**Remote-controlled four-wheel lawn mower**

**Who needs it**
- Contractors, orchards and councils that cut banks where nobody should walk behind a mower.
- We sell through dealers, who repair with ordinary tools and stock common spares.

**Goals and targets**
- 400 machines a year.
- Cutting width at least 450 mm.
- Cutting height set from the handset, from 40 to 100 mm, with the cut staying level.
- Climbs, descends and holds on a 30° bank; at least 3 km/h uphill.
- Turns on the spot.
- Four hours of work away from the mains, with stops of a few minutes at most.

**Limits**
- At most 1,150 mm long, 1,000 mm wide and 700 mm high at any setting, to suit gates and trailers.
- At most 130 kg, for light loading ramps.

**Safety**
- Blade guarding to ISO 5395-2.
- Lost radio signal, or a stop control on the machine, ends drive and cutting and holds the machine on the slope.

**Environment and duty**
- Wet grass, dust, rain, thorns and hidden stones. A thorn must not end the day.
- Work continues at dusk.

**Must fit**
- 24 V on-board electrics, to suit dealers' chargers.
- Trailer straps at the front; a person must be able to lift the front end by hand.
- A dealer can repair the drive without removing the cutting gear.

**Shop and suppliers**
- An ordinary machinery maker: machining, sheet and tube work, welding, presses and painting, with outside foundries, forges, plastics and rubber moulders, heat treaters, electronics assemblers and catalogue suppliers.

The designer's answer:

## What a 30° bank asks of each wheel

I start with 117 kg, centred between the axles, with its centre of gravity 0.29 m up when the deck is raised.

- **Pull:** 117 × 9.81 × (sin 30° + 0.1 × cos 30°) = 673 N, taking rolling drag as 0.1. At a tyre radius of 0.183 m that is 123 N m.
- **Worst wheel:** with a 620 mm wheelbase the lower axle carries 0.5 + 0.577 × 0.29 / 0.62 = 77 % of the load. Each lower wheel therefore needs 123 × 0.77 / 2 = 47 N m.
- **Tipping:** atan(310 / 290) = 47° endwise. Sideways is safer, because the track is 800 mm.

## Fuel for the blades, current for the wheels

Blades and charging together take up to 10.5 N m at 3,000 rpm, or 3.3 kW.

| Choice | Taken | Rejected, and why |
|---|---|---|
| Energy | Petrol engine on the cutter; belt-driven generator and small battery for the wheels | Battery only: 3.3 kW × 4 h = 13 kWh, about 88 kg at 150 Wh/kg, out of 130 kg |
| Steering | Four motors, skid steering | Steered front wheels: at 35° a tyre reaches about 131 mm inboard of its middle, to 269 mm from the centreline; the deck skirts stand at 274 mm |
| Height | Deck on four parallel cranks | Rear hinge 330 mm behind the cutter: 60 mm of lift tilts the deck 10° |
| Engine place | On the deck | On the frame: the cutter needs a sliding shaft with bearings of its own |

## Four gearmotors that also hold the slope

Each wheel has a 24 V, 350 W motor with a 55:1 gearbox. It gives 49 N m rated and 80 N m peak, against 47 N m needed. At 3,000 rpm the machine travels at 3.8 km/h.

A spring-applied brake of 1.5 N m on the motor shaft holds 1.5 × 55 = 82.5 N m at the wheel without current.

Turning on level grass with friction 0.7 takes 0.7 × 1,148 N × 0.31 m = 249 N m about the machine's middle, or 28 N m per wheel. A wheelbase shorter than the track helps here.

The 20 mm output shaft is worst off when two wheels carry the machine in a skid turn. About the keyway's inner end, 574 N acts at 28 mm and 402 N sideways at 183 mm, together 90 N m. On the 640 mm³ that the keyway leaves, that is 140 MPa. Drive torque and the keyway's notch add to it, so fatigue is to be worked out once the maker names the shaft's steel.

The gearmotor's nose sits in a side-plate slot that is open below. With the wheel off, the cable freed and four bolts out, the unit drops past the deck.

The tyres are solid, so thorns do not matter. Two spun rim halves squeeze each one, and friction must carry the torque, up to 80 N m; that hold is still to be tested.

## Lifting an engine and keeping it level

Deck, engine, generator and cutter weigh about 420 N. They hang on crank arms 110 mm long; a tie rod on each side makes front and rear cranks turn together. The front deck ears are slotted, to take up welding differences in length.

Two 1,500 N actuators with 50 mm stroke stand on the deck and push the rear cranks. The raised end is worst: the rod moves only 0.37 mm per millimetre of lift, so the pair gives 2 × 1,500 × 0.37 = 1,110 N. The blades travel from 36 to 118 mm above ground.

Engine and generator fill the middle, so no cross shaft joins the sides. Potentiometers let the controller keep the actuators together, and both stop if one lags.

## Blades that meet stones

Two blades swing on hardened bushes, 190 mm from the shaft, and fold back when they strike. Their circle is 520 mm and their tip speed 0.26 × 314 = 82 m/s. An 86 g blade pulls 0.086 × 0.217 × 314² = 1.8 kN on its M10 bolt, about 32 MPa in shear over the thread's 58 mm². A stone's blow comes on top: bolt, bush and carrier have yet to pass an impact test.

The cutter has no clutch, so it turns whenever the engine does, and would coast on after a stop. The engine therefore has a spring-set flywheel brake of 5 N m, held off by a solenoid. Cutter, flywheel and generator together have an inertia of about 0.04 kg m², so they stop in 0.04 × 314 / 5 = 2.5 s.

The guards round the blades ride with the deck:
- skirts that end 8 mm below the blades;
- a front strip that starts 4 mm below them and clears their tips by 8 mm;
- a wall from that strip's rim, 118 mm above ground, up to the deck's underside at 229 mm, so 111 mm high. Without it the blades would lie open from above, between deck and apron, and at the lowest cut the strip's top stands 34 mm below the apron's rear wall;
- a rear curtain of 25 chain strands, level with the skirts.

## Steel for 400 machines, moulds only for wheels

At this volume most pieces are cut flat, and folded where needed, with no tools of their own. Folds have an inside radius equal to the sheet thickness, and most have relief cuts where they end within an edge. Wheels repeat enough to earn tooling: 1,600 tyres and 3,200 rim halves a year.

| Pieces | Material | Process |
|---|---|---|
| Side plates, 3.4 mm | S355 | laser, fold, weld |
| Deck, apron, front guard, blade wall, 2.7 mm | S235 | laser, fold or roll, weld |
| Posts, rails, bearers, 25.4 mm square | S235 tube | saw, drill, weld |
| Bumpers | S235 tube | bend, weld |
| Cranks, tie rods, deck ears, 7.9 mm | S235 | laser, ream or tap |
| Shell 1.5 mm, electrics box 1.2 mm | DC01 | laser, fold, weld |
| Air meshes, 0.8 mm | DC01 | punch |
| Rim halves, 1.5 mm | S235 | spin, drill |
| Tyres | natural rubber | mould |
| Pulleys, blade hub | C45 | turn, broach |
| Blade bushes | C45, 48 HRC | turn, harden |
| Blade carrier, 6.4 mm | S355 | laser, tap |
| Blades, 3.4 mm | wear steel 450 HB | laser, grind |
| Controller and its heat sink | FR4; aluminium 6063-T6 | circuit board; sawn profile |

Bought: engine, gearmotors, actuators, generator, regulator, belt, batteries, lamps, chain, switches, connectors and fasteners.

## Wiring that stops without the processor

Two 12 V, 12 Ah blocks feed the motors through a 125 A fuse and a contactor. A separate control rail runs through the main switch and the stop button. It alone feeds the contactor coil, wheel brakes, relays and the solenoid that holds the flywheel brake off. Break it and the drives lose power, the brakes set, and a relay's resting contact earths the magneto. Lost radio signal has the same effect on wheels and engine.

The box sits behind the engine and balances it. Nine cables plug into keyed sockets in its floor and three pass through glands. Leads to the deck hang in free loops, so that it can rise.

## Building it and mending it

1. Weld and coat frame, deck, shell, box and hubs.
2. Hang cranks, actuators and tie rods; raise the deck from below and pin it.
3. Fit gearmotors, generator and engine.
4. Fit pulleys, belt, belt guard and cutter from below.
5. Mount the filled box and plug in the cables.
6. Lower the shell over the engine; fit wheels and lid.

The lamps have plugs of their own, so four screws free the shell. Slots in the deck let the generator move to tension the belt.

## Check against the brief

| Target | Verdict |
|---|---|
| 400 a year | Met in the choice of processes; not costed |
| 1,150 × 1,000 × 700 mm | Met: 1,018 over the bumpers, 880 over the tyres, 615 with the deck raised. The nominal 980 mm length is exceeded by 38 mm |
| 130 kg | Met by estimate, 117 kg, to be weighed; my own aim of 105 kg is missed |
| Cut 450 mm wide | Met: 520 mm |
| Height 40 to 100 mm, level | Range and level met: 36 to 118 mm on parallel cranks. The receiver is in the model; the handset has still to be chosen |
| 30° bank | Torque 47 of 49 N m by estimate, blade wall and flywheel brake included, with little to spare: to be worked out again once the mower is weighed; brakes hold 82.5 N m where a lower wheel needs 40. Climbing needs a grip of tan 30° + 0.1 = 0.68, which wet grass may not give; the tyres' lugs must change if it doesn't. Grip, and engine oil and fuel feed at that angle, to be tested |
| 3 km/h uphill | Met by calculation: 3.8 km/h at rating |
| Turn on the spot | Met by calculation on level grass, 28 N m per wheel; on a bank to be tested |
| Four hours' work | Not shown: a steady 30° climb empties the battery within the hour. Refuelling interval and battery charge on long climbs to be tested |
| ISO 5395-2 | Not shown yet: thrown-object, access and blade run-down tests still to do. Front guard's depth met, 4 mm where 3 is asked; the blade wall fills the 111 mm between its rim and the deck |
| Stop on lost signal or by button | Provided for in the circuit, and for the blades by the flywheel brake, 2.5 s by calculation; to be tested |
| Rain and dust | Lid gasket, hooded vents and floor drains; to be tested |
| Thorns, dusk | Met: solid tyres, two headlamps |
| 24 V, straps | 24 V met: charging socket. Two front loops take the straps; their strength under strap tension is to be worked out |
| Lifting the front | Not met: the raised bumper middle is the handle, but the lift takes 1,148 × 310 / 797 = 447 N, heavy for one person. A detachable bar must put the grip 700 mm further forward, for 1,148 × 310 / 1,497 = 238 N; the strength of its socket is to be worked out |
| Drive change | Met: open slots, ordinary spanners and keys. Belt, batteries and fuses are catalogue spares; blades, tyres and controllers must come from us |

Weak spots, both still open:
- A steady 30° climb draws 123 / 49 × 19 A = 48 A, while the generator gives 36 A. The battery's 12 Ah cover the other 12 A for less than an hour, so the charge over four hours of climbs and descents must be worked out, and the generator enlarged if it falls short. At full output the generator also takes 3 × 100 / 80 = 3.75 of the engine's 10.5 N m from the blades.
- The regulator holds the charging voltage but does not separately limit battery current. Flat blocks could overheat and vent, so it must also sense that current and keep it to their maker's limit; recharging then takes longer. Downhill the braking wheels charge the blocks too, past the regulator, with about 117 × 9.81 × (sin 30° − 0.1 × cos 30°) × 1.33 m/s = 630 W before losses, as at full stick nothing then holds the motors below their free speed of 4.8 km/h. Where that current is to go, and where the sensor sits, has still to be worked out.
I have yet to put the lifting aid and the cure for the second weak spot into the model that follows, and I will not release the mower until both are there and the first is settled.

design.py (build123d, millimetres) builds the pieces and their assembly, and ends with product, the parts list, where each made piece names the folder of its shop programs. Its other words: bodies: what moves as one, the first standing still; joins: how the copies of a body hold; joints: a tree, each at 0 in the pose drawn; loops: pins that close a linkage; couples: gears, screws, belts and cables; rolls: how it runs on the floor; cables: drawn only; order: each copy with the way it comes from, and how far; show: about six seconds of the product at work; along: threaded on before the wire is fixed; yearly: how many are made in a year; spec: the ratings, loads, sizes and flows of such a product; drives: what moves each axis. Part 1 of 4:

FILE: design.py
import functools
import math

from build123d import *

# Radio-controlled petrol-electric mower. x: to the machine's left, y: to its rear, z: up.


def sin(degrees):
    return math.sin(math.radians(degrees))


def cos(degrees):
    return math.cos(math.radians(degrees))


def tan(degrees):
    return math.tan(math.radians(degrees))


# ---- Stock
T_MESH, T_THIN, T_SHELL, T_RIM, T_GUARD, T_DECK, T_SIDE, T_FLANGE, T_CARRIER, T_LINK = 0.76, 1.21, 1.52, 1.52, 1.9, 2.66, 3.42, 4.76, 6.35, 7.94
TUBE, TUBE_WALL, TUBE_CORNER = 25.4, 1.5, 3
CLEAR = {3: 3.4, 4: 4.5, 6: 6.6, 8: 9, 10: 11}  # clearance holes, ISO 273 medium

# ---- Wheels
WHEELBASE, TRACK, TYRE_R = 620, 800, 183
AXLE_Y, AXLE_Z, WHEEL_X = WHEELBASE / 2, TYRE_R, TRACK / 2
LUGS = 10  # on each side of the tread
RIM_LINE = [(0, 0), (110, 0, 8), (120, 7, 8), (133, 9, 6), (138, 18, 8), (140, 35, 4), (152, 36)]  # radius, depth and bend of the dish
# The tyre is moulded 1 smaller in radius than the rim's barrel and 1 wider on each side than its lips: the two halves squeeze it, and that friction drives it.
TYRE_LINE = [(137.6, 0), (138, 16), (139.8, 32), (143, 36.4), (152.5, 37), (153, 40, 1), (156, 40, 1), (157, 39), (162, 39, 3), (166, 33, 10), (172, 17, 40), (173.4, 2.6), (178, 1.4)]  # solid, with a bead round the rim's lip
FLUTES, FLUTE_W, FLUTE_TOP = 50, 8, 151  # across its bore, shut by the rim's lips: they let it cure through, and ribs of full width carry the tread
LUG_LINE = [(-9, 44), (11, 44), (13, 24, 16), (27, 7, 16), (48, 5, 4), (48, -8, 5), (10, -8, 12), (-10, 10, 20)]  # along the tread, and across it
LUG_CROWN = [(TYRE_R, 0), (TYRE_R - 2, 18, 40), (173, 39, 3), (163, 39.5)]
WHEEL_BOLT_CIRCLE, WHEEL_BOLTS, HUB_FLANGE_D = 130, 4, 156
HUB_D, HUB_SPIGOT_D, HUB_IN, HUB_OUT = 50, 47, 33, 9  # reach to each side of the wheel's middle
HUB_NECK_D, HUB_PILOT = 36, 6
WHEEL_TURN = {(-1, -1): 65, (-1, 1): 10, (1, -1): 25, (1, 1): 40}

# ---- Frame
FRAME_X, FRAME_END, FRAME_LOW, FRAME_TOP = 326, 455, 102, 200
FRAME_IN = FRAME_X - T_SIDE
RAIL_HALF, RAIL_W = 243, 48  # the side plate's top flange
APRON_FRONT, APRON_BACK = -474, -402
APRON_DROP = 84  # its rear wall shuts the front above the deck's guard, and braces the side plates
LOOP_X, LOOP_Y, LOOP_D, LOOP_R, LOOP_LEG = 292, -436, 6.35, 20, 5  # lashing loops on the apron
BUMPER_HALF, BUMPER_RISE, BUMPER_SLOPE, BUMPER_BEND, BUMPER_CROWN = 318, 36, 35, 38.1, 88
BUMPER_Y, BUMPER_Z = APRON_FRONT - TUBE / 2, FRAME_TOP - T_DECK / 2
TAIL_Y, TAIL_Z, TAIL_BEND, TAIL_LEG = 506, 197, 50.8, 55
POST_X, POST_Y, POST_H = 292, (-228, 156), 210
TOP_Z = FRAME_TOP + POST_H  # underside of the top rails
TOP_CROSS_Y, LOW_CROSS_Y, BEARER_X = 126, 405, 120
LOW_CROSS_Z = TOP_Z - POST_H - 1.5 * TUBE
VENT_D, VENT_AT = 4, 30  # lets a closed tube breathe while it is welded

# ---- Gearmotor: z along the output shaft from the mounting face, the motor toward +y
MOTOR_OFFSET, MOTOR_LEAN, MOTOR_D = 60, 20, 116
GEARCASE_T, MOTOR_RING, MOTOR_CAN, MOTOR_DOME = 15.5, 10, 49, 7
MOTOR_BOLTS = [(-64, 30), (64, 30), (-62, -24), (62, -24)]
NOSE_D, NOSE_H, AXLE_D = 72, 26, 20
AXLE_SHOULDER = WHEEL_X - HUB_IN - FRAME_IN
AXLE_KEY = (6, 6, 32, 3.5, 2.8)  # DIN 6885: width, height, length, depth in shaft and in hub
GEAR_RATIO, MOTOR_RPM, FREE_RPM = 55, 3000, 3800  # at 350 W, and without load: 3.8 and 4.8 km/h
BRAKE_D, BRAKE_TORQUE = 76, 1.5

# ---- Lift
PIVOT_Z, ARM, ARM_DROOP, TIE_ARM, PUSH_ARM = 304, 110, 15, 48, 72
ARM_Y, ARM_Z = -ARM * cos(ARM_DROOP), -ARM * sin(ARM_DROOP)
CRANK_X, PIN_D, PIN_SHORT, PIN_LONG, PIN_FORK = 207, 10, 10, 30, 45  # the crank's inner face; shoulder screws to ISO 7379
BUSH_D, BUSH_L, BUSH_RIM, END_PLAY = 12, 9, 1, 0.5  # composite bushes are sold oversize, for a bore of H7
CRANK_OUT = CRANK_X + T_LINK
PIVOT_D, PIVOT_COLLAR, PIVOT_BUSH_D, PIVOT_BUSH_L = 16, 22, 18, 12
CRANK_HUB_X, CRANK_HUB_L, CRANK_HUB_D, CRANK_SEAT, CRANK_EYE = 205, 65, 25.4, 24, 19
JOURNAL_X, JOURNAL_L = CRANK_HUB_X - BUSH_RIM - END_PLAY, CRANK_HUB_L + 2 * (BUSH_RIM + END_PLAY)
LINK_X = CRANK_X - END_PLAY - BUSH_RIM - T_LINK  # inner face of tie rods and deck ears
ACTUATOR_X, ACTUATOR_Y, ACTUATOR_Z = 234.5, -66, 311
ACTUATOR_SHUT, ACTUATOR_STROKE, EYE_W, EYE_D = 205, 50, 20, 10.2
ACTUATOR_RUN, ACTUATOR_RISE = POST_Y[1] - ACTUATOR_Y, PIVOT_Z + PUSH_ARM - ACTUATOR_Z
ACTUATOR_L = math.hypot(ACTUATOR_RUN, ACTUATOR_RISE)
FORK_HALF = EYE_W / 2 + 0.5
SPACER_D, SPACER_L = 15.875, round(ACTUATOR_X - FORK_HALF - CRANK_OUT, 1)

# ---- Deck and cutter
DECK_Z, DECK_HALF, DECK_FRONT, DECK_STEP, DECK_BACK, TONGUE_HALF = 232, 274, -370, -255, 205, 212
SKIRT_H, DECK_LIP, REAR_WALL = 170, 22, 90  # the skirts end 8 below the blades
TONGUE_ROOT_R = 40  # where the tongue that carries the front ears leaves the skirts
FRONT_RIB_L, REAR_RIB_L, RIB_H, RIB_TAPER, RIB_TOE_H, RIB_ROOT_R = 240, 90, 8, 60, 4, 10  # each ear's foot runs on toward the engine as a rib, low enough to pass under the crank's hub
CURTAIN_BOLTS, CURTAIN_DROP, CURTAIN_STRANDS, CURTAIN_PITCH = (-220, 0, 220), 77, 25, 22  # on the deck's rear wall; the chains end level with the skirts
ENGINE_Y, ENGINE_Z = -123, DECK_Z + T_DECK
ENGINE_BOLTS = [(101.6 * sin(a), -101.6 * cos(a)) for a in (0, 120, 240)]  # the 8 inch circle of vertical-shaft engines
SHAFT_D, SHAFT_SHOULDER, SHAFT_END = 25, -15, -80
SHAFT_KEY = (8, 7, 50, 4, 3.3)  # DIN 6885
CUT_WIDTH, CUT_HEIGHT, CUTTER_TURN = 520, 70, 100
BLADE_PIVOT, BLADE_W, BLADE_BEVEL, BLADE_EDGE = 190, 45, 25, 42
BLADE_L = round(math.sqrt(CUT_WIDTH**2 - BLADE_W**2) / 2 - BLADE_PIVOT)
BLADE_BUSH_D, BLADE_BUSH_BORE, BLADE_BUSH_RIM, BLADE_BUSH_H, BLADE_PLAY = 22, 10.5, 34, 3.5, 0.2
BLADE_HEAD_D, BLADE_HEAD_SUNK = 22.4, 0.3  # the countersunk head, ISO 10642 M10, lies inside the hardened bush
FRONT_GUARD_R, FRONT_GUARD_ARC, FRONT_GUARD_H, FRONT_GUARD_RIM = CUT_WIDTH / 2 + 11, 60, 50, 40  # under the apron, round the front of the blades' circle
FRONT_GUARD_Z = CUT_HEIGHT - 4  # ISO 5395-2 asks 3 below the cutting plane
BLADE_WALL_R, BLADE_WALL_Z = FRONT_GUARD_R - 31, FRONT_GUARD_Z + FRONT_GUARD_H + T_GUARD  # on the front guard's rim, behind the fold of the deck's front lip
CARRIER_Z = CUT_HEIGHT + T_SIDE + BLADE_PLAY
CUTTER_BOLT_CIRCLE, CUTTER_FLANGE_D, CUTTER_HUB_D, CUTTER_BORE, CUTTER_PILOT = 60, 80, 46, 33, 42
WASHER_D, WASHER_T = 40, 5
PULLEY_L, GROOVE_AT, DRIVE_PITCH_D, DRIVEN_PITCH_D, BELT_CENTRES = 28, 12, 100, 80, 228.2  # for an A 710 belt
BELT_W, BELT_H, BELT_PITCH, BELT_FLANK, GROOVE_DEPTH = 13, 8, 3.3, 17, 12  # section A, ISO 4183: 34 degrees for datum diameters to 118
PULLEY_Z = ENGINE_Z + SHAFT_SHOULDER - PULLEY_L
CUTTER_HUB_L = PULLEY_Z - CARRIER_Z - T_CARRIER
GENERATOR_Y, GENERATOR_EAR, GENERATOR_SHAFT_D = ENGINE_Y + BELT_CENTRES, 90, 17
GENERATOR_KEY = (5, 5, 20, 3, 2.3)  # DIN 6885
SLACKEN, TIGHTEN = 30, 22  # the generator's travel in its slots, ISO 155
REGULATOR_AT, REGULATOR_EAR = (150, 135), 50  # in the open air on the deck, which takes its heat
REGULATOR_BOLTS = [(REGULATOR_AT[0], REGULATOR_AT[1] + dy) for dy in (-REGULATOR_EAR, REGULATOR_EAR)]
GUARD_HALF, GUARD_DEPTH, GUARD_ENDS, GUARD_FLANGE = 59, 58, (ENGINE_Y - 62, GENERATOR_Y + 74), 19
GUARD_BOLTS = [(sx * (GUARD_HALF + 11), y) for sx in (-1, 1) for y in (ENGINE_Y - 45, GENERATOR_Y + 62)]

# ---- Shell: z = 0 is its top face
SHELL_Z, SHELL_TILT = 512, 2.5
SHELL_HALF, NOSE_Y, CORNER_Y, CORNER_ANGLE = 310, -490, -400, 32
NOSE_HALF = SHELL_HALF - (CORNER_Y - NOSE_Y) / tan(CORNER_ANGLE)
NOSE_FOLD = NOSE_HALF - 3.5  # the punch passes between the nose's cheeks
NOSE_H_PANEL, SLOT_W, SLOT_H, SLOT_DROP = 110, 176, 44, 58
OPENING_HALF, OPENING_BACK, OPENING_CORNER, OPENING_FRONT, OPENING_LIP = 186, 50, -345, (129, -420), 28
KINK_Y, KINK_ANGLE, FIN_L, FIN_W, SIDE_H = 183, 6, 181, 25, 107
SCOOP_Y, SCOOP_IN, SCOOP_FLOOR_X, SCOOP_DEPTH, SCOOP_HALF, SCOOP_MOUTH = -71, 243, 285, 37, 99, 188
SCOOP_FLARE = (SCOOP_MOUTH - SCOOP_HALF) / (SHELL_HALF - SCOOP_IN)
SCOOP_FLOOR_HALF = SCOOP_HALF + 3
LAMP_ALONG, LAMP_DROP, LAMP_BACK, LAMP_D, LAMP_BARREL = 100, 45, 4, 84, 64
LAMP_SCREWS = [(36.5 * sin(a), 36.5 * cos(a)) for a in (0, 120, 240)]  # from behind, into the lamp's flange
MESH_HOLE, MESH_PITCH = 3, 4.5
SCOOP_MESH_DROP = SCOOP_DEPTH + 1.3
SCOOP_MESH, NOSE_MESH = (282, 28, 60, 5), (200, 60, 40, 10)  # length, width, and holes along each
FOOT_Y, FOOT_W = (-185, 85), 30

# ---- Electrics box: origin under the middle of its front wall
BOX_Y, BOX_HALF, BOX_DEEP, BOX_H, BOX_BACK_H = 140, 204, 248, 148, 102
BOX_IN = BOX_HALF - T_THIN
LID_SCREW_Y, LID_SCREW_Z, LID_LIP, LID_PLAY = (62, 156), 136, 19, 0.3
GASKET_SHEET, GASKET_T, GASKET_W = 3, 2, 10  # foam as cut, and squeezed
WALL_H = BOX_H - T_THIN - GASKET_T
DRAIN_D, DRAINS = 4, [(sx * 194, y) for sx in (-1, 1) for y in (10, BOX_DEEP - 10)]
TOGGLE_AT, CLINCH_HOLE = (169, 111), 8.7  # for clinch nuts M6
BOX_BOLTS = [(sx * BEARER_X, y) for sx in (-1, 1) for y in (135, 192)]
ENTRY_D, ENTRY_AT = 20, [(150 if k % 2 else 184, 100 + 22 * k) for k in range(6)]  # sockets and glands M20 in the floor, staggered for the spanner
FAN_AT, STOP_AT, SOCKET_AT, AERIAL_AT, VENT_AT_BOX = (-135, 55), (118, 68), (60, 75), (-68, 80), (0, 55)  # on the rear wall
HOOD_HALF, HOOD_H, HOOD_D = 38, 74, 20
DISPLAY_X, DISPLAY_CUT, PILOT_X, SLOPE_MID = -50, (45, 26), 60, 26  # on the sloping wall
BATTERY, BATTERY_Y = (151, 98, 95), 52  # 12 V 12 Ah block
PAD_SHEET, PAD_T = 6, 4  # foam as cut, and squeezed
STRAP_W, STRAP_HALF, STRAP_FOOT = 28, 155, 24  # 19 clear of the batteries' posts
SHELF_W, SHELF_HALF = 60, 80  # its wider middle
STRAP_H = BATTERY[2] + PAD_T + T_SHELL
STRAP_BOLTS = [(sx * (STRAP_HALF + 13), BATTERY_Y) for sx in (-1, 1)]
FUSE_X, CONTACTOR_X, FUSE_BLOCK_X, RECEIVER_X = -110, -32, 52, 124  # on the strap
STUD_HALF = 32
STUDS = [x + sx * STUD_HALF for x in (FUSE_X, CONTACTOR_X, FUSE_BLOCK_X) for sx in (-1, 1)]
BOARD, BOARD_Y, STANDOFF_H = (200, 116, 1.6), 180, 20
BOARD_HOLES = [(x, y) for x in (-94, 0, 94) for y in (-52, 52)]
BRIDGE_Y, SINK, SINK_BASE, SINK_SCREWS, SINK_PAD = -26, (176, 24, 18), 7, (-42, 42), 0.5
SOCKETS = {"right front motor": (-63, -51), "right rear motor": (-21, -51), "left rear motor": (21, -51), "left front motor": (63, -51), "supply": (0, 16),
           "right brakes": (-94, -30), "right lamp": (-94, -12), "right lift": (-94, 8), "engine": (-38, 52), "fan": (-78, 53), "display": (-66, 53), "receiver": (28, 52),
           "left brakes": (94, -30), "left lamp": (94, -12), "left lift": (94, 8), "control": (93, 33)}
MOTOR_FUSES = {name: (x - 11, -41.5) for name, (x, _) in SOCKETS.items() if name.endswith("motor")}
SUPPLY_POSTS = 9  # to each side of the supply's place

UP, DOWN = (Align.CENTER, Align.CENTER, Align.MIN), (Align.CENTER, Align.CENTER, Align.MAX)
X, Y, Z = Vector(1, 0, 0), Vector(0, 1, 0), Vector(0, 0, 1)


# ---------------------------------------------------------------- features

def outline(*corners):
    """A polygon; a corner's third number is its radius."""
    with BuildSketch() as sketch:
        Polygon(*[c[:2] for c in corners], align=None)
        for corner in corners:
            if len(corner) > 2:
                fillet(sketch.vertices().sort_by_distance((*corner[:2], 0))[0], corner[2])
    return sketch.sketch


def both_sides(half):
    """The corners of one half, followed by their mirror images in x."""
    return [*half, *[(-c[0], *c[1:]) for c in reversed(half) if c[0]]]


def hull(*circles):
    """Lines and arcs drawn tight round circles (x, y, radius), listed anticlockwise."""
    with BuildSketch() as sketch:
        touch = []
        for (x0, y0, r0), (x1, y1, r1) in zip(circles, [*circles[1:], circles[0]]):
            way = math.degrees(math.atan2(y1 - y0, x1 - x0) - math.acos((r0 - r1) / math.hypot(x1 - x0, y1 - y0)))
            touch += [(x0 + r0 * cos(way), y0 + r0 * sin(way)), (x1 + r1 * cos(way), y1 + r1 * sin(way))]
        with BuildLine():
            for k in range(0, len(touch), 2):
                run = Line(touch[k], touch[k + 1])
                TangentArc(touch[k + 1], touch[(k + 2) % len(touch)], tangent=run % 1)
        make_face()
    return sketch.sketch


def plate(plane, sketch, t, mode=Mode.ADD):
    """Metal of thickness t behind the plane."""
    extrude(plane * sketch, amount=t, dir=-plane.z_dir, mode=mode)


def pierce(plane, shape, t, *points):
    """Cuts a shape, or a hole of that diameter, at each point."""
    with BuildSketch() as cuts:
        with Locations(*points):
            Circle(shape / 2) if isinstance(shape, (int, float)) else add(shape)
    plate(plane, cuts.sketch, t, Mode.SUBTRACT)


def slot(length, width, angle=0):
    with BuildSketch() as sketch:
        SlotOverall(length, width, rotation=angle)
    return sketch.sketch


def window(length, width, radius=0):
    with BuildSketch() as sketch:
        RectangleRounded(length, width, radius) if radius else Rectangle(length, width)
    return sketch.sketch


def flange(plane, a, b, angle, t, leg, relief=0):
    """Folds a flange on the edge a to b, with the plate to its right: away from the viewer if angle is positive. The inside radius is t.
    leg: its length, or its corners from b round to a, measured along and off the edge. Gives the flange's plane."""
    start, end, normal = plane.from_local_coords(a), plane.from_local_coords(b), plane.z_dir
    along, length = (end - start).normalized(), (end - start).length
    out, radius = normal.cross(along), 2 * t if angle > 0 else -t
    setback = radius * tan(angle / 2)
    edge = Plane(start, along, normal)
    folded = Plane(start, along, normal * cos(angle) + out * sin(angle))
    plate(edge, outline((0, -setback), (length, -setback), (length, t), (0, t)), t, Mode.SUBTRACT)
    if relief:
        pierce(edge, window(relief, 2 * (setback + t)), t, (-relief / 2, 0), (length + relief / 2, 0))
    root = Plane(start - out * setback, along, -out)
    revolve(root * outline((0, -t), (length, -t), (length, 0), (0, 0)), Axis(start - out * setback - normal * radius, along * (-1 if angle > 0 else 1)), abs(angle))
    corners = [(length, leg), (0, leg)] if isinstance(leg, (int, float)) else [tuple(folded.to_local_coords(c))[:2] if isinstance(c, Vector) else c for c in leg]
    plate(folded, outline((0, setback), (length, setback), *corners), t)
    return folded


def turned(*profile, at=(0, 0, 0), mode=Mode.ADD):
    """Revolves a profile of (radius, z) about an upright axis."""
    revolve(Plane(at, X, -Y) * outline(*profile), Axis(at, Z), mode=mode)


def prism(sketch, z0, z1, mode=Mode.ADD):
    extrude(Plane.XY.offset(z0) * sketch, amount=z1 - z0, dir=Z, mode=mode)


def disc(d, z0, z1, *points, mode=Mode.ADD):
    with Locations(*[(*p, z0) for p in points or [(0, 0)]]):
        Cylinder(d / 2, z1 - z0, align=UP, mode=mode)


def block(x0, x1, y0, y1, z0, z1, radius=0, mode=Mode.ADD):
    prism(Pos((x0 + x1) / 2, (y0 + y1) / 2) * window(x1 - x0, y1 - y0, radius), z0, z1, mode)


def hexagon(flats):
    with BuildSketch() as sketch:
        RegularPolygon(flats / 2, 6, major_radius=False)
    return sketch.sketch


def round_about(diameter, count, start=0):
    return [(diameter / 2 * cos(start + 360 * k / count), diameter / 2 * sin(start + 360 * k / count)) for k in range(count)]


def keyway(bore, key, z0, z1):
    block(0, bore / 2 + key[4], -key[0] / 2, key[0] / 2, z0, z1, mode=Mode.SUBTRACT)


def keyseat(shaft, key, z):
    pierce(Plane.YZ.offset(shaft / 2), slot(key[2], key[0], 90), key[3], (0, z))


# ---------------------------------------------------------------- frame

def on_side_plate(point, end):
    """Where a point of the gearmotor's face lies on the side plate, at the front (-1) or the rear (1)."""
    across, up = point
    return end * (AXLE_Y + across * cos(MOTOR_LEAN) + up * sin(MOTOR_LEAN)), AXLE_Z + up * cos(MOTOR_LEAN) - across * sin(MOTOR_LEAN)


def make_side_plate():
    face = Plane.YZ
    with BuildPart() as part:
        plate(face, outline(*both_sides([(400, FRAME_LOW, 20), (FRAME_END, 128, 5), (FRAME_END, FRAME_TOP, 3)])), T_SIDE)
        for end in (-1, 1):  # the ears that carry the motors
            circles = [(*on_side_plate((0, MOTOR_OFFSET), end), 56), (*on_side_plate(MOTOR_BOLTS[0], end), 13), (end * (RAIL_HALF + 18), FRAME_TOP - 15, 13), (*on_side_plate(MOTOR_BOLTS[1], end), 16)]
            plate(face, hull(*circles[::end]), T_SIDE)
            pierce(face, slot(AXLE_Z + NOSE_D + 0.5, NOSE_D + 0.5, 90), T_SIDE, (end * AXLE_Y, AXLE_Z / 2))  # open below: a gearmotor drops out past the deck
            pierce(face, CLEAR[8], T_SIDE, *[on_side_plate(p, end) for p in MOTOR_BOLTS])
        flange(face, (-RAIL_HALF, FRAME_TOP), (RAIL_HALF, FRAME_TOP), 90, T_SIDE, [(2 * RAIL_HALF, RAIL_W, 3), (0, RAIL_W, 3)], relief=3.5)
    return part.part


def make_apron():
    with BuildPart() as part:
        plate(Plane.XY, outline(*both_sides([(FRAME_IN, APRON_FRONT - APRON_BACK), (FRAME_IN, 0)])), T_DECK)
        flange(Plane.XY, (-FRAME_IN, 0), (FRAME_IN, 0), 90, T_DECK, APRON_DROP)
    return part.part


def make_lashing_loop():
    with BuildPart() as part:
        with BuildLine(Plane.YZ) as path:
            Line((-LOOP_R, 0), (-LOOP_R, LOOP_LEG))
            ThreePointArc((-LOOP_R, LOOP_LEG), (0, LOOP_LEG + LOOP_R), (LOOP_R, LOOP_LEG))
            Line((LOOP_R, LOOP_LEG), (LOOP_R, 0))
        with BuildSketch(Plane((0, -LOOP_R, 0))):
            Circle(LOOP_D / 2)
        sweep(path=path.wire())
    return part.part


def bent_tube(corners, radius):
    with BuildPart() as part:
        with BuildLine() as path:
            FilletPolyline(*corners, radius=radius)
        with BuildSketch(Plane(corners[0], z_dir=Vector(corners[1]) - Vector(corners[0]))):
            Circle(TUBE / 2)
            Circle(TUBE / 2 - TUBE_WALL, mode=Mode.SUBTRACT)
        sweep(path=path.wire())
    return part.part


BUMPER_KNEE = BUMPER_CROWN + BUMPER_BEND * tan(BUMPER_SLOPE / 2)
BUMPER_FOOT = BUMPER_KNEE + BUMPER_RISE / tan(BUMPER_SLOPE)
BUMPER_PATH = both_sides([(-BUMPER_HALF, 0, 0), (-BUMPER_FOOT, 0, 0), (-BUMPER_KNEE, 0, BUMPER_RISE)])
TAIL_PATH = both_sides([(TUBE / 2 - FRAME_IN, -TAIL_BEND - TAIL_LEG, 0), (TUBE / 2 - FRAME_IN, 0, 0)])


def make_front_bumper():
    return bent_tube(BUMPER_PATH, BUMPER_BEND)  # one length of tube with open, deburred ends, its middle raised as a handle


def make_rear_bumper():
    return bent_tube(TAIL_PATH, TAIL_BEND)


# Square tubes lie along z from 0: length, and holes along y as (place, diameter in the wall at -y, diameter in the wall at +y or 0).
VENT, SCREW_WAY = (VENT_AT, VENT_D, 0), (CLEAR[6], 12)  # a screw's head passes one wall and bears on the other
POST, BOX_POST = (POST_H, [VENT, (PIVOT_Z - FRAME_TOP, PIVOT_D, PIVOT_D)]), (POST_H, [VENT])
RAIL_START, BEARER_START = POST_Y[0] - TUBE / 2, TOP_CROSS_Y - TUBE / 2
TOP_RAIL = POST_Y[1] - POST_Y[0] + TUBE, [(y - RAIL_START, *SCREW_WAY) for y in FOOT_Y]
TOP_CROSS = 2 * POST_X - TUBE, [VENT]
LOW_CROSS = 2 * FRAME_IN, [VENT]
BEARER = LOW_CROSS_Y - TOP_CROSS_Y + TUBE, [(BOX_Y + y - BEARER_START, *SCREW_WAY) for _, y in BOX_BOLTS[:2]]


def square_tube(length, holes):
    with BuildPart() as part:
        with BuildSketch():
            RectangleRounded(TUBE, TUBE, TUBE_CORNER)
            RectangleRounded(TUBE - 2 * TUBE_WALL, TUBE - 2 * TUBE_WALL, TUBE_CORNER - TUBE_WALL, mode=Mode.SUBTRACT)
        extrude(amount=length)
        for z, near, far in holes:
            pierce(Plane.XZ.offset(TUBE / 2), near, TUBE / 2, (0, z))
            if far:
                pierce(Plane.XZ, far, TUBE / 2, (0, z))
    return part.part


def make_post():
    return square_tube(*POST)


def make_box_post():
    return square_tube(*BOX_POST)


def make_top_rail():
    return square_tube(*TOP_RAIL)


def make_top_cross_tube():
    return square_tube(*TOP_CROSS)


def make_low_cross_tube():
    return square_tube(*LOW_CROSS)


def make_box_bearer():
    return square_tube(*BEARER)


# The pivot pin goes through both walls of its post. z = 0 at its outer end; the journal is f7.
PIVOT_L, PIVOT_THREAD, PIVOT_DRILL = POST_X + TUBE / 2 - JOURNAL_X, 16, 22
PIVOT_LINE = [(7.45, 0), (7.95, 0.5), (7.95, TUBE), (PIVOT_COLLAR / 2, TUBE), (PIVOT_COLLAR / 2, PIVOT_L - JOURNAL_L), (7.985, PIVOT_L - JOURNAL_L, 0.5), (7.985, PIVOT_L - 0.8), (7.185, PIVOT_L)]


def drilled(d, z_mouth, depth, way, *points):
    """A blind hole with the 118 degree point of its drill; way is 1 if it runs toward +z."""
    end = z_mouth + way * depth
    for point in points or [(0, 0)]:
        turned((0, z_mouth), (d / 2, z_mouth), (d / 2, end), (0, end + way * d / 2 / tan(59)), at=(*point, 0), mode=Mode.SUBTRACT)


def make_pivot_pin():
    with BuildPart() as part:
        turned((0, 0), *PIVOT_LINE, (0, PIVOT_L))
        drilled(6.8, PIVOT_L, PIVOT_DRILL, -1)
        disc(8, PIVOT_L - PIVOT_THREAD, PIVOT_L, mode=Mode.SUBTRACT)  # M8
    return part.part


# ---------------------------------------------------------------- lift

CRANK_STEPS = CRANK_OUT - CRANK_HUB_X, ACTUATOR_X + FORK_HALF - CRANK_HUB_X  # shoulders for the crank and the push arm
CRANK_HUB_LINE = [(CRANK_SEAT / 2 - 0.5, 0), (CRANK_SEAT / 2, 0.5), (CRANK_SEAT / 2, CRANK_STEPS[0]), (CRANK_HUB_D / 2, CRANK_STEPS[0]),
                  (CRANK_HUB_D / 2, CRANK_STEPS[1]), (CRANK_SEAT / 2, CRANK_STEPS[1]), (CRANK_SEAT / 2, CRANK_HUB_L - 0.5), (CRANK_SEAT / 2 - 0.5, CRANK_HUB_L)]


def make_crank_hub():
    with BuildPart() as part:  # a bush in each end; reamed after welding
        turned(*CRANK_HUB_LINE, *bore_line(PIVOT_BUSH_D, CRANK_HUB_L))
    return part.part


def upright_arm(t):
    prism(hull((0, 0, CRANK_EYE), (0, PUSH_ARM, 12)), 0, t)
    disc(CRANK_SEAT + 0.3, 0, t, mode=Mode.SUBTRACT)
    disc(PIN_D + 0.3, 0, t, (0, PUSH_ARM), mode=Mode.SUBTRACT)


def make_lift_crank():
    """Flat in xy about its pivot: the deck hangs at the long arm's tip, tie rod and actuator act on the upright arm."""
    with BuildPart() as part:
        prism(hull((0, 0, CRANK_EYE), (ARM_Y, ARM_Z, 12)), 0, T_LINK)
        upright_arm(T_LINK)
        fillet(part.edges().filter_by(Axis.Z).sort_by_distance((-18, 15, T_LINK / 2))[0], 20)
        disc(8, 0, T_LINK, (ARM_Y, ARM_Z), (0, TIE_ARM), mode=Mode.SUBTRACT)  # M8
    return part.part


def make_push_arm():
    with BuildPart() as part:  # with the rear crank it makes a fork round the actuator's eye
        upright_arm(T_CARRIER)
    return part.part


TIE_L = POST_Y[1] - POST_Y[0]


def make_tie_rod():
    with BuildPart() as part:
        with BuildSketch():
            with Locations((0, 0), (TIE_L, 0)):
                Circle(13)
            Rectangle(TIE_L, 14, align=(Align.MIN, Align.CENTER))
        extrude(amount=T_LINK)
        fillet([e for e in part.edges().filter_by(Axis.Z) if abs(abs(e.center().Y) - 7) < 0.01], 12)
        disc(BUSH_D, 0, T_LINK, (0, 0), (TIE_L, 0), mode=Mode.SUBTRACT)
    return part.part


def deck_ear(eye, rib_l, way):
    """Its rib points to the front (-1) or the rear (1)."""
    foot = DECK_Z - PIVOT_Z - ARM_Z
    with BuildPart() as part:
        prism(hull((0, 0, 14), (-19, foot + 2, 2), (19, foot + 2, 2)), 0, T_LINK)
        prism(outline((0, foot), (way * rib_l, foot), (way * rib_l, foot + RIB_TOE_H), (way * (rib_l - RIB_TAPER), foot + RIB_H), (0, foot + RIB_H)), 0, T_LINK)
        fillet(part.edges().filter_by(Axis.Z).sort_by_distance((0, foot + RIB_H, 0))[0], RIB_ROOT_R)
        pierce(Plane.XY.offset(T_LINK), eye, T_LINK, (0, 0))
    return part.part


def make_deck_ear():
    return deck_ear(BUSH_D, REAR_RIB_L, -1)


def make_slotted_deck_ear():
    return deck_ear(slot(PIN_D + 4, PIN_D + 0.3), FRONT_RIB_L, 1)  # at the front: takes up what the welded frame and deck differ in length


def make_actuator_bracket():
    foot = DECK_Z - ACTUATOR_Z
    with BuildPart() as part:
        prism(hull((0, 0, 12), (-72, foot + 2, 2), (14, foot + 2, 2)), 0, T_SIDE)
        prism(outline((-5, -20, 4), (-50, foot + 14, 4), (2, foot + 14, 4)), 0, T_SIDE, Mode.SUBTRACT)
        disc(PIN_D + 0.3, 0, T_SIDE, mode=Mode.SUBTRACT)
    return part.part


SPACER_LINE = [(SPACER_D / 2 - 0.5, 0), (SPACER_D / 2, 0.5), (SPACER_D / 2, SPACER_L - 0.5), (SPACER_D / 2 - 0.5, SPACER_L)]


def make_actuator_spacer():
    with BuildPart() as part:
        turned((EYE_D / 2, 0), *SPACER_LINE, (EYE_D / 2, SPACER_L))
    return part.part


# ---------------------------------------------------------------- deck and cutter

def make_deck():
    top, gap, middle = Plane.XY, 2 * T_DECK + 1, GENERATOR_Y + (TIGHTEN - SLACKEN) / 2
    back, wide = DECK_BACK - gap, DECK_HALF - gap
    run = back - DECK_STEP
    skirt = [(run, 60, 15), (run - 45, SKIRT_H, 15), (0, SKIRT_H, 5)]  # from its front end to its rear end
    with BuildPart() as part:
        plate(top, outline(*both_sides([(TONGUE_HALF, DECK_FRONT), (TONGUE_HALF, DECK_STEP, TONGUE_ROOT_R), (DECK_HALF, DECK_STEP), (DECK_HALF, back), (wide, back - 1), (wide, DECK_BACK)])), T_DECK)
        flange(top, (DECK_HALF, back), (DECK_HALF, DECK_STEP), 90, T_DECK, skirt)
        flange(top, (-DECK_HALF, DECK_STEP), (-DECK_HALF, back), 90, T_DECK, [(run - along, *rest) for along, *rest in reversed(skirt)])
        flange(top, (TONGUE_HALF, DECK_FRONT), (-TONGUE_HALF, DECK_FRONT), 90, T_DECK, DECK_LIP)
        wall = flange(top, (-wide, DECK_BACK), (wide, DECK_BACK), 90, T_DECK, REAR_WALL)
        pierce(wall, CLEAR[6], T_DECK, *[(wide + x, CURTAIN_DROP) for x in CURTAIN_BOLTS])
        pierce(top, 62, T_DECK, (0, ENGINE_Y))
        pierce(top, CLEAR[8], T_DECK, *[(x, ENGINE_Y + y) for x, y in ENGINE_BOLTS])
        pierce(top, slot(42 + SLACKEN + TIGHTEN, 42, 90), T_DECK, (0, middle))
        pierce(top, slot(CLEAR[8] + SLACKEN + TIGHTEN, CLEAR[8], 90), T_DECK, (-GENERATOR_EAR, middle), (GENERATOR_EAR, middle))
        pierce(top, CLINCH_HOLE, T_DECK, *GUARD_BOLTS)
        pierce(top, CLEAR[6], T_DECK, *REGULATOR_BOLTS)
    return part.part


def guard_leg(radius):
    """How far the straight runs on from the end of an arc of that radius, to the skirt."""
    return (DECK_HALF - T_DECK - radius * sin(FRONT_GUARD_ARC)) / cos(FRONT_GUARD_ARC)


def guard_edge(radius, leg):
    """An arc about the crankshaft with a straight at each end, from left to right."""
    x, y = radius * sin(FRONT_GUARD_ARC) + leg * cos(FRONT_GUARD_ARC), leg * sin(FRONT_GUARD_ARC) - radius * cos(FRONT_GUARD_ARC)
    return [(x, y), (0, -radius / cos(FRONT_GUARD_ARC), radius), (-x, y)]


def make_front_guard():
    leg = guard_leg(FRONT_GUARD_R)
    with BuildPart() as part:  # a rolled strip from skirt to skirt: it keeps feet out and stones in
        prism(outline(*guard_edge(FRONT_GUARD_R, leg), *guard_edge(FRONT_GUARD_R - T_DECK, leg)[::-1]), 0, FRONT_GUARD_H)
    return part.part


def make_front_guard_rim():
    inner = FRONT_GUARD_R - FRONT_GUARD_RIM
    with BuildPart() as part:  # stiffens the strip, and covers the blades' tips ahead of the deck
        prism(outline(*guard_edge(FRONT_GUARD_R, guard_leg(FRONT_GUARD_R)), *guard_edge(inner, guard_leg(inner))[::-1]), 0, T_GUARD)
    return part.part


def make_blade_wall():
    leg, high = guard_leg(BLADE_WALL_R), DECK_Z - T_DECK - BLADE_WALL_Z
    with BuildPart() as part:  # a rolled strip from the front guard's rim up to the deck: it shuts the blades in from above
        prism(outline(*guard_edge(BLADE_WALL_R, leg), *guard_edge(BLADE_WALL_R - T_DECK, leg)[::-1]), 0, high)
        for x in (-DECK_HALF, DECK_HALF - 2 * T_DECK):  # its upper corners clear the skirts' folds
            block(x, x + 2 * T_DECK, -40, 10, high - T_DECK, high, mode=Mode.SUBTRACT)
    return part.part


def make_curtain_strip():
    with BuildPart() as part:
        prism(Pos(0, -6) * window(CURTAIN_STRANDS * CURTAIN_PITCH - 6, 30, 3), 0, T_GUARD)
        disc(CLEAR[6], 0, T_GUARD, *[(x, 0) for x in CURTAIN_BOLTS], mode=Mode.SUBTRACT)
    return part.part


def engine_foot(radius):
    return hull(*[(x, y, radius) for x, y in ENGINE_BOLTS])


def make_engine_doubler():
    with BuildPart() as part:
        prism(engine_foot(20), 0, T_DECK)
        disc(61, 0, T_DECK, mode=Mode.SUBTRACT)  # pilots the engine
        disc(CLEAR[8], 0, T_DECK, *ENGINE_BOLTS, mode=Mode.SUBTRACT)
    return part.part


def make_belt_guard():
    """A tray under the deck; z = 0 is its underside, and y as in the machine."""
    floor = Plane((0, 0, 0), -X, -Z)
    (front, back), gap = GUARD_ENDS, 2 * T_THIN + 0.5
    run, wide = back - front - 2 * gap, GUARD_HALF - gap
    with BuildPart() as part:
        plate(floor, outline(*both_sides([(wide, front), (wide, front + gap + 1), (GUARD_HALF, front + gap), (GUARD_HALF, back - gap), (wide, back - gap - 1), (wide, back)])), T_THIN)
        for a, b in (((GUARD_HALF, back - gap), (GUARD_HALF, front + gap)), ((-GUARD_HALF, front + gap), (-GUARD_HALF, back - gap))):
            wall = flange(floor, a, b, 90, T_THIN, GUARD_DEPTH - T_THIN)
            flange(wall, (0, GUARD_DEPTH - T_THIN), (run, GUARD_DEPTH - T_THIN), -90, T_THIN, [(run, GUARD_FLANGE, 3), (0, GUARD_FLANGE, 3)])
        flange(floor, (wide, front), (-wide, front), 90, T_THIN, GUARD_DEPTH - 1)
        flange(floor, (-wide, back), (wide, back), 90, T_THIN, GUARD_DEPTH - 1)
        pierce(floor, CUTTER_HUB_D + 6, T_THIN, (0, ENGINE_Y))
        pierce(Plane.XY.offset(GUARD_DEPTH), CLEAR[6], T_THIN, *GUARD_BOLTS)
    return part.part


def pulley_line(pitch_d, hub_d):
    """The outside of a one-groove pulley, from its rim's face at z = 0 to its hub's."""
    rim, half = pitch_d / 2 + BELT_PITCH, BELT_W / 2
    root = half - GROOVE_DEPTH * tan(BELT_FLANK)
    return [(rim - 0.5, 0), (rim, 0.5), (rim, GROOVE_AT - half), (rim - GROOVE_DEPTH, GROOVE_AT - root), (rim - GROOVE_DEPTH, GROOVE_AT + root), (rim, GROOVE_AT + half),
            (rim, 21), (rim - 0.5, 21.5), (hub_d / 2, 21.5), (hub_d / 2, PULLEY_L - 0.5), (hub_d / 2 - 0.5, PULLEY_L)]


def bore_line(d, top, bottom=0):
    """A bore with a lead-in at each end, from the top down."""
    return [(d / 2 + 0.5, top), (d / 2, top - 0.5), (d / 2, bottom + 0.5), (d / 2 + 0.5, bottom)]


DRIVE_PULLEY = DRIVE_PITCH_D, 46, SHAFT_D, SHAFT_KEY
DRIVEN_PULLEY = DRIVEN_PITCH_D, 34, GENERATOR_SHAFT_D, GENERATOR_KEY


def pulley(pitch_d, hub_d, bore, key):
    with BuildPart() as part:
        turned(*pulley_line(pitch_d, hub_d), *bore_line(bore, PULLEY_L))
        keyway(bore, key, 0, PULLEY_L)
    return part.part


def make_engine_pulley():
    return pulley(*DRIVE_PULLEY)


def make_generator_pulley():
    return pulley(*DRIVEN_PULLEY)


CUTTER_FLANGE_T = 14
CUTTER_HUB_LINE = [(CUTTER_FLANGE_D / 2 - 1, 0), (CUTTER_FLANGE_D / 2, 1), (CUTTER_FLANGE_D / 2, CUTTER_FLANGE_T - 1), (CUTTER_FLANGE_D / 2 - 1, CUTTER_FLANGE_T),
                   (CUTTER_HUB_D / 2, CUTTER_FLANGE_T, 2), (CUTTER_HUB_D / 2, CUTTER_HUB_L - 1), (CUTTER_HUB_D / 2 - 1, CUTTER_HUB_L)]
CUTTER_BORE_LINE = [*bore_line(SHAFT_D, CUTTER_HUB_L)[:2], (SHAFT_D / 2, CUTTER_HUB_L - CUTTER_PILOT), (CUTTER_BORE / 2, CUTTER_HUB_L - CUTTER_PILOT), *bore_line(CUTTER_BORE, 0)[2:]]
CUTTER_BOLTS = round_about(CUTTER_BOLT_CIRCLE, 4)


def make_blade_hub():
    with BuildPart() as part:
        turned(*CUTTER_HUB_LINE, *CUTTER_BORE_LINE)
        keyway(SHAFT_D, SHAFT_KEY, 0, CUTTER_HUB_L)
        disc(8, 0, CUTTER_FLANGE_T, *CUTTER_BOLTS, mode=Mode.SUBTRACT)  # M8
    return part.part


def make_blade_carrier():
    edge = [(BLADE_PIVOT + 22, -20, 18), (BLADE_PIVOT + 22, 20, 18), (120, 20, 200), (20, 48, 90), (-110, 30, 300)]  # slightly S-shaped
    with BuildPart() as part:
        prism(outline(*edge, *[(-x, -y, r) for x, y, r in edge]), 0, T_CARRIER)
        disc(CUTTER_BORE + 0.2, 0, T_CARRIER, mode=Mode.SUBTRACT)
        disc(CLEAR[8], 0, T_CARRIER, *CUTTER_BOLTS, mode=Mode.SUBTRACT)
        disc(10, 0, T_CARRIER, (-BLADE_PIVOT, 0), (BLADE_PIVOT, 0), mode=Mode.SUBTRACT)  # M10
    return part.part


PILOT_H = T_CARRIER + 4
WASHER_LINE = [(WASHER_D / 2 - 0.5, 0), (WASHER_D / 2, 0.5), (WASHER_D / 2, WASHER_T), (CUTTER_BORE / 2 - 0.1, WASHER_T), (CUTTER_BORE / 2 - 0.1, WASHER_T + PILOT_H - 1), (CUTTER_BORE / 2 - 1.1, WASHER_T + PILOT_H)]


def make_pilot_washer():
    with BuildPart() as part:  # centres the carrier on the hub
        turned(*WASHER_LINE, (CLEAR[10] / 2, WASHER_T + PILOT_H), (CLEAR[10] / 2, 0))
    return part.part


def blade_blank():
    with BuildPart() as part:
        with BuildSketch():
            Circle(BLADE_W / 2)
            Rectangle(BLADE_L, BLADE_W, align=(Align.MIN, Align.CENTER))
            Circle(BLADE_BUSH_D / 2 + BLADE_PLAY, mode=Mode.SUBTRACT)
        extrude(amount=T_SIDE)
    return part.part


def make_blade():
    run = T_SIDE / tan(BLADE_BEVEL)
    with BuildPart() as part:
        add(blade_blank())
        for side in (-1, 1):  # both edges are ground
            plate(Plane.YZ.offset(BLADE_L), outline((side * BLADE_W / 2, 0), (side * BLADE_W / 2, T_SIDE), (side * (BLADE_W / 2 - run), T_SIDE)), BLADE_EDGE, Mode.SUBTRACT)
    return part.part


BLADE_BUSH_L = BLADE_BUSH_H + T_SIDE + 2 * BLADE_PLAY
BLADE_BUSH_LINE = [(BLADE_BUSH_RIM / 2 - 2, 0), (BLADE_BUSH_RIM / 2, 2), (BLADE_BUSH_RIM / 2, BLADE_BUSH_H), (BLADE_BUSH_D / 2, BLADE_BUSH_H, 0.5), (BLADE_BUSH_D / 2, BLADE_BUSH_L - 0.3), (BLADE_BUSH_D / 2 - 0.3, BLADE_BUSH_L)]
BLADE_BUSH_CONE = [(BLADE_BUSH_BORE / 2, BLADE_HEAD_SUNK + (BLADE_HEAD_D - BLADE_BUSH_BORE) / 2), (BLADE_HEAD_D / 2 + BLADE_HEAD_SUNK, 0)]


def make_blade_bush():
    with BuildPart() as part:
        turned(*BLADE_BUSH_LINE, (BLADE_BUSH_BORE / 2, BLADE_BUSH_L), *BLADE_BUSH_CONE)
    return part.part


# ---------------------------------------------------------------- wheel: z along the axle from the wheel's middle

def rim_section():
    """The dish's inner line, where it lies on the mandrel."""
    with BuildLine() as line:
        Polyline(*[(r, z + T_RIM) for r, z, *_ in [(HUB_D / 2 + 0.2, 0), *RIM_LINE[1:]]])
        for r, z, bend in RIM_LINE[1:-1]:
            fillet(line.vertices().sort_by_distance((r, z + T_RIM, 0))[0], bend)
    return line.wire()


WHEEL_BOLT_HOLES = round_about(WHEEL_BOLT_CIRCLE, WHEEL_BOLTS)


def make_rim_half():
    inner = rim_section()
    with BuildSketch() as section:
        with BuildLine():
            add(inner)
            offset(amount=T_RIM, side=Side.RIGHT)
        make_face()
    with BuildPart() as part:
        revolve(Plane.XZ * section.sketch, Axis.Z)
        disc(CLEAR[10], 0, T_RIM, *WHEEL_BOLT_HOLES, mode=Mode.SUBTRACT)
    return part.part


def mirrored_in_z(line):
    return [*line, *[(c[0], -c[1], *c[2:]) for c in reversed(line) if c[1]]]


@functools.cache
def make_tyre():
    with BuildPart() as crown:
        turned(*mirrored_in_z([(LUG_CROWN[0][0], 0), *LUG_CROWN[1:], (160, 30)]))
    lugs = []
    for side in (-1, 1):
        with BuildPart() as lug:
            plate(Plane.YZ.offset(TYRE_R + 2), outline(*[(u, side * w, *r) for u, w, *r in LUG_LINE]), 40)
            add(crown.part, mode=Mode.INTERSECT)
        lugs += [lug.part.rotate(Axis.Z, 360 / LUGS * (k + (side + 1) / 4)) for k in range(LUGS)]
    with BuildPart() as part:
        turned(*mirrored_in_z(TYRE_LINE))
        with BuildSketch():
            with PolarLocations(FLUTE_TOP - 15, FLUTES):
                SlotOverall(30, FLUTE_W)
        extrude(amount=45, both=True, mode=Mode.SUBTRACT)
        add(lugs)
    return part.part


HUB_LINE = [(HUB_NECK_D / 2 - 1, -HUB_IN), (HUB_NECK_D / 2, 1 - HUB_IN), (HUB_NECK_D / 2, -HUB_PILOT, 2), (HUB_D / 2 - 1, -HUB_PILOT), (HUB_D / 2, 1 - HUB_PILOT),
            (HUB_D / 2, T_RIM), (HUB_SPIGOT_D / 2, T_RIM), (HUB_SPIGOT_D / 2, HUB_OUT - 0.5), (HUB_SPIGOT_D / 2 - 0.5, HUB_OUT)]


def make_hub_sleeve():
    with BuildPart() as part:
        turned(*HUB_LINE, *bore_line(AXLE_D, HUB_OUT, -HUB_IN))
        keyway(AXLE_D, AXLE_KEY, -HUB_IN, HUB_OUT)
    return part.part


def make_hub_flange():
    with BuildPart() as part:
        disc(HUB_FLANGE_D, 0, T_FLANGE)
        disc(HUB_SPIGOT_D + 0.3, 0, T_FLANGE, mode=Mode.SUBTRACT)
        disc(CLEAR[10], 0, T_FLANGE, *WHEEL_BOLT_HOLES, mode=Mode.SUBTRACT)
    return part.part


# ---------------------------------------------------------------- shell

def make_shell_top():
    top, t = Plane.XY, T_SHELL
    tip = SHELL_HALF - FIN_L * sin(KINK_ANGLE), KINK_Y + FIN_L * cos(KINK_ANGLE)
    half = [(NOSE_HALF, NOSE_Y), (SHELL_HALF, CORNER_Y), (SHELL_HALF, SCOOP_Y - SCOOP_MOUTH), (SCOOP_IN, SCOOP_Y - SCOOP_HALF), (SCOOP_IN, SCOOP_Y + SCOOP_HALF),
            (SHELL_HALF, SCOOP_Y + SCOOP_MOUTH), (SHELL_HALF, KINK_Y), tip, (tip[0] - FIN_W, tip[1], 1.5), (243, 126), (224, 108)]
    wide = 2 * NOSE_HALF
    with BuildPart() as part:
        plate(top, outline(*both_sides(half)), t)
        plate(top, outline(*both_sides([OPENING_FRONT, (OPENING_HALF, OPENING_CORNER), (OPENING_HALF, OPENING_BACK)])), t, Mode.SUBTRACT)
        panel = [(NOSE_FOLD, 7), (NOSE_HALF, 7), (NOSE_HALF, 72, 30), (NOSE_HALF - 22, NOSE_H_PANEL, 35)]
        nose = flange(top, (NOSE_FOLD, NOSE_Y), (-NOSE_FOLD, NOSE_Y), 90, t, [(x + NOSE_FOLD, *rest) for x, *rest in both_sides(panel)], relief=9)
        nose = nose.shift_origin(nose.from_local_coords((NOSE_FOLD - NOSE_HALF, 0)))
        pierce(nose, slot(SLOT_W, SLOT_H), t, (NOSE_HALF, SLOT_DROP))
        flange(nose, (0, 9), (0, 60), 90, t, 38, relief=2)
        flange(nose, (wide, 60), (wide, 9), 90, t, 38, relief=2)
        front, back = OPENING_CORNER + 5, OPENING_BACK - 6
        flange(top, (OPENING_HALF, front), (OPENING_HALF, back), 90, t, OPENING_LIP, relief=2)
        flange(top, (-OPENING_HALF, back), (-OPENING_HALF, front), 90, t, OPENING_LIP, relief=2)
        flange(top, (OPENING_HALF - 32, OPENING_BACK), (32 - OPENING_HALF, OPENING_BACK), 90, t, OPENING_LIP, relief=2)
    return part.part

def make_left_shell_side():
    face, t = Plane.YZ, T_SHELL
    floor = SCOOP_FLOOR_HALF + (SHELL_HALF - SCOOP_FLOOR_X) * SCOOP_FLARE
    with BuildPart() as part:
        plate(face, outline((CORNER_Y, -t), (CORNER_Y, -116), (-285, -116), (-190, -SIDE_H), (KINK_Y, -SIDE_H), (KINK_Y, -t), (SCOOP_Y + SCOOP_MOUTH, -t),
                            (SCOOP_Y + floor, -SCOOP_DEPTH), (SCOOP_Y - floor, -SCOOP_DEPTH), (SCOOP_Y - SCOOP_MOUTH, -t)), t)
        flange(face, (KINK_Y, -t), (KINK_Y, -SIDE_H), KINK_ANGLE, t, [(SIDE_H - t - 4, FIN_L, 2), (0, FIN_L)])
        flange(face, (CORNER_Y, -116), (CORNER_Y, -56), 90 - CORNER_ANGLE, t, [(60, 7), (30, 32, 2), (0, 7)])  # the tooth beside the lamp
        pierce(face, window(2 * 3.2, 2), t, (CORNER_Y, -55))
    return part.part


def make_right_shell_side():
    with BuildPart() as part:
        add(mirror(make_left_shell_side(), Plane.YZ, mode=Mode.PRIVATE))
    return part.part


def scoop_corners():
    """Of the scoop's rear facet: top inside, bottom inside, bottom outside, top outside."""
    high, outside = -T_SHELL - 0.14, SHELL_HALF - T_SHELL - 0.01
    return (Vector(SCOOP_IN, SCOOP_HALF, high), Vector(SCOOP_FLOOR_X, SCOOP_FLOOR_HALF, -SCOOP_DEPTH),
            Vector(outside, SCOOP_FLOOR_HALF + (outside - SCOOP_FLOOR_X) * SCOOP_FLARE, -SCOOP_DEPTH), Vector(outside, SCOOP_HALF + (outside - SCOOP_IN) * SCOOP_FLARE, high))


def scoop_slope():
    top, bottom = scoop_corners()[:2]
    return Plane((top.X, 0, top.Z), Y, (bottom - top).cross(Y))


def make_scoop():
    rear, slope = scoop_corners(), scoop_slope()
    front = [Vector(p.X, -p.Y, p.Z) for p in rear]
    angle = -slope.z_dir.get_angle((rear[1] - rear[0]).cross(rear[3] - rear[0]))
    a, b, c, d = [slope.to_local_coords(p) for p in (rear[0], rear[1], front[1], front[0])]
    with BuildPart() as part:
        plate(slope, outline(*[(p.X, p.Y) for p in (a, b, c, d)]), T_SHELL)
        for start, end, facet in ((a, b, rear[2:]), (c, d, front[:1:-1])):
            inset = (end - start).normalized() * 1.5
            flange(slope, start + inset, end - inset, angle, T_SHELL, facet, relief=4)
    return part.part


def make_right_lamp_bracket():
    top, side = LAMP_DROP - T_SHELL, LAMP_D / 2
    with BuildPart() as part:
        plate(Plane.XY, outline((-side, top), (-side, -72), (-side + 6, -72), (-18, -50), (20, -46, 20), (side, -22, 20), (side, top)), T_SHELL)
        pierce(Plane.XY, LAMP_BARREL + 0.5, T_SHELL, (0, 0))
        pierce(Plane.XY, CLEAR[3], T_SHELL, *LAMP_SCREWS)
        flange(Plane.XY, (-side, -72), (-side, top), 90 - CORNER_ANGLE, T_SHELL, [(top + 72, 40), (0, 40, 2)])
    return part.part


def make_left_lamp_bracket():
    with BuildPart() as part:
        add(mirror(make_right_lamp_bracket(), Plane.YZ, mode=Mode.PRIVATE))
    return part.part


def perforated(rim, hole, places):
    """One face with the same hole at many places."""
    return Face(rim.wire(), [hole.wire().moved(place) for place in places])


def mesh(length, width, columns, rows):
    sheet = perforated(window(length, width), window(MESH_HOLE, MESH_HOLE), GridLocations(MESH_PITCH, MESH_PITCH, columns, rows).local_locations)
    with BuildPart() as part:
        extrude(sheet, amount=T_MESH, dir=Z, clean=False)
    return part.part


def make_scoop_mesh():
    return mesh(*SCOOP_MESH)


def make_nose_mesh():
    return mesh(*NOSE_MESH)


def make_shell_foot():
    with BuildPart() as part:
        prism(outline(*[(y, x, *r) for x, y, *r in both_sides([(FOOT_W / 2, -11, 3), (FOOT_W / 2, SHELL_HALF - T_SHELL - POST_X)])]), 0, T_CARRIER)
        disc(6, 0, T_CARRIER, mode=Mode.SUBTRACT)  # M6
    return part.part


# ---------------------------------------------------------------- electrics box

BOX_FLOOR = Plane((0, 0, 0), -X, -Z)
BOX_BACK = Plane((0, BOX_DEEP, 0), -X, Y)
BOX_SLOPE = Plane((0, BOX_DEEP, BOX_BACK_H), -X, Y + Z)
SLOPE_L = (WALL_H - BOX_BACK_H) / sin(45)
LEDGE_Y = BOX_DEEP + BOX_BACK_H - WALL_H  # where the slope turns into a ledge for the gasket


def from_behind(*points):
    return [(-x, y) for x, y in points]


def make_box_wrap():
    t, wide = T_THIN, 2 * BOX_IN
    with BuildPart() as part:
        plate(BOX_FLOOR, outline(*both_sides([(BOX_IN, 0), (BOX_IN, BOX_DEEP)])), t)
        flange(BOX_FLOOR, (BOX_IN, 0), (-BOX_IN, 0), 90, t, WALL_H)
        back = flange(BOX_FLOOR, (-BOX_IN, BOX_DEEP), (BOX_IN, BOX_DEEP), 90, t, BOX_BACK_H)
        slope = flange(back, (0, BOX_BACK_H), (wide, BOX_BACK_H), 45, t, SLOPE_L)
        flange(slope, (0, SLOPE_L), (wide, SLOPE_L), 45, t, GASKET_W)
        pierce(BOX_FLOOR, CLINCH_HOLE, t, *BOX_BOLTS, *STRAP_BOLTS)
        pierce(BOX_FLOOR, DRAIN_D, t, *DRAINS)
        pierce(BOX_FLOOR, CLEAR[3], t, *[(x, BOARD_Y + y) for x, y in BOARD_HOLES])
        pierce(BOX_FLOOR, ENTRY_D + 0.2, t, *[(sx * x, y) for sx in (-1, 1) for x, y in ENTRY_AT])
        for d, point in ((22.3, STOP_AT), (16.2, SOCKET_AT), (6.5, AERIAL_AT)):
            pierce(BOX_BACK, d, t, *from_behind(point))
        pierce(BOX_BACK, 5.4, t, *from_behind(*FAN_SCREWS))  # clinch nuts M4
        for k, length in enumerate((30, 44, 52, 54, 52, 44, 30)):  # grilles of fan and vent
            pierce(BOX_BACK, slot(length, 4.5), t, *from_behind(*[(x, z + 7 * (k - 3)) for x, z in (FAN_AT, VENT_AT_BOX)]))
        pierce(BOX_SLOPE, window(*DISPLAY_CUT), t, *from_behind((DISPLAY_X, SLOPE_MID)))
        pierce(BOX_SLOPE, 12.2, t, *from_behind((PILOT_X, SLOPE_MID)))
    return part.part


FAN_SCREWS = [(FAN_AT[0] + dx, FAN_AT[1] + dz) for dx in (-25, 25) for dz in (-25, 25)]


def make_vent_hood():
    """Keeps rain off a grille; z = 0 is its outer face, and it is open below. Its two corners are welded shut"""
    top, gap = HOOD_H / 2, 2 * T_THIN + 0.5
    with BuildPart() as part:
        plate(Plane.XY, outline(*both_sides([(HOOD_HALF, -top), (HOOD_HALF, top - gap), (HOOD_HALF - gap, top - gap - 1), (HOOD_HALF - gap, top)])), T_THIN)
        for a, b in (((gap - HOOD_HALF, top), (HOOD_HALF - gap, top)), ((HOOD_HALF, top - gap), (HOOD_HALF, -top)), ((-HOOD_HALF, -top), (-HOOD_HALF, top - gap))):
            flange(Plane.XY, a, b, 90, T_THIN, HOOD_D)
    return part.part


def make_right_box_end():
    with BuildPart() as part:
        prism(outline((0, 0, 2), (BOX_DEEP, 0, 2), (BOX_DEEP, BOX_BACK_H, 2), (LEDGE_Y, WALL_H, 2), (0, WALL_H, 1)), 0, T_THIN)
        disc(CLINCH_HOLE, 0, T_THIN, *[(y, LID_SCREW_Z) for y in LID_SCREW_Y], mode=Mode.SUBTRACT)
    return part.part


def make_left_box_end():
    with BuildPart() as part:
        add(make_right_box_end())
        disc(12.2, 0, T_THIN, TOGGLE_AT, mode=Mode.SUBTRACT)
    return part.part


LID_HALF = BOX_HALF + LID_PLAY + T_THIN
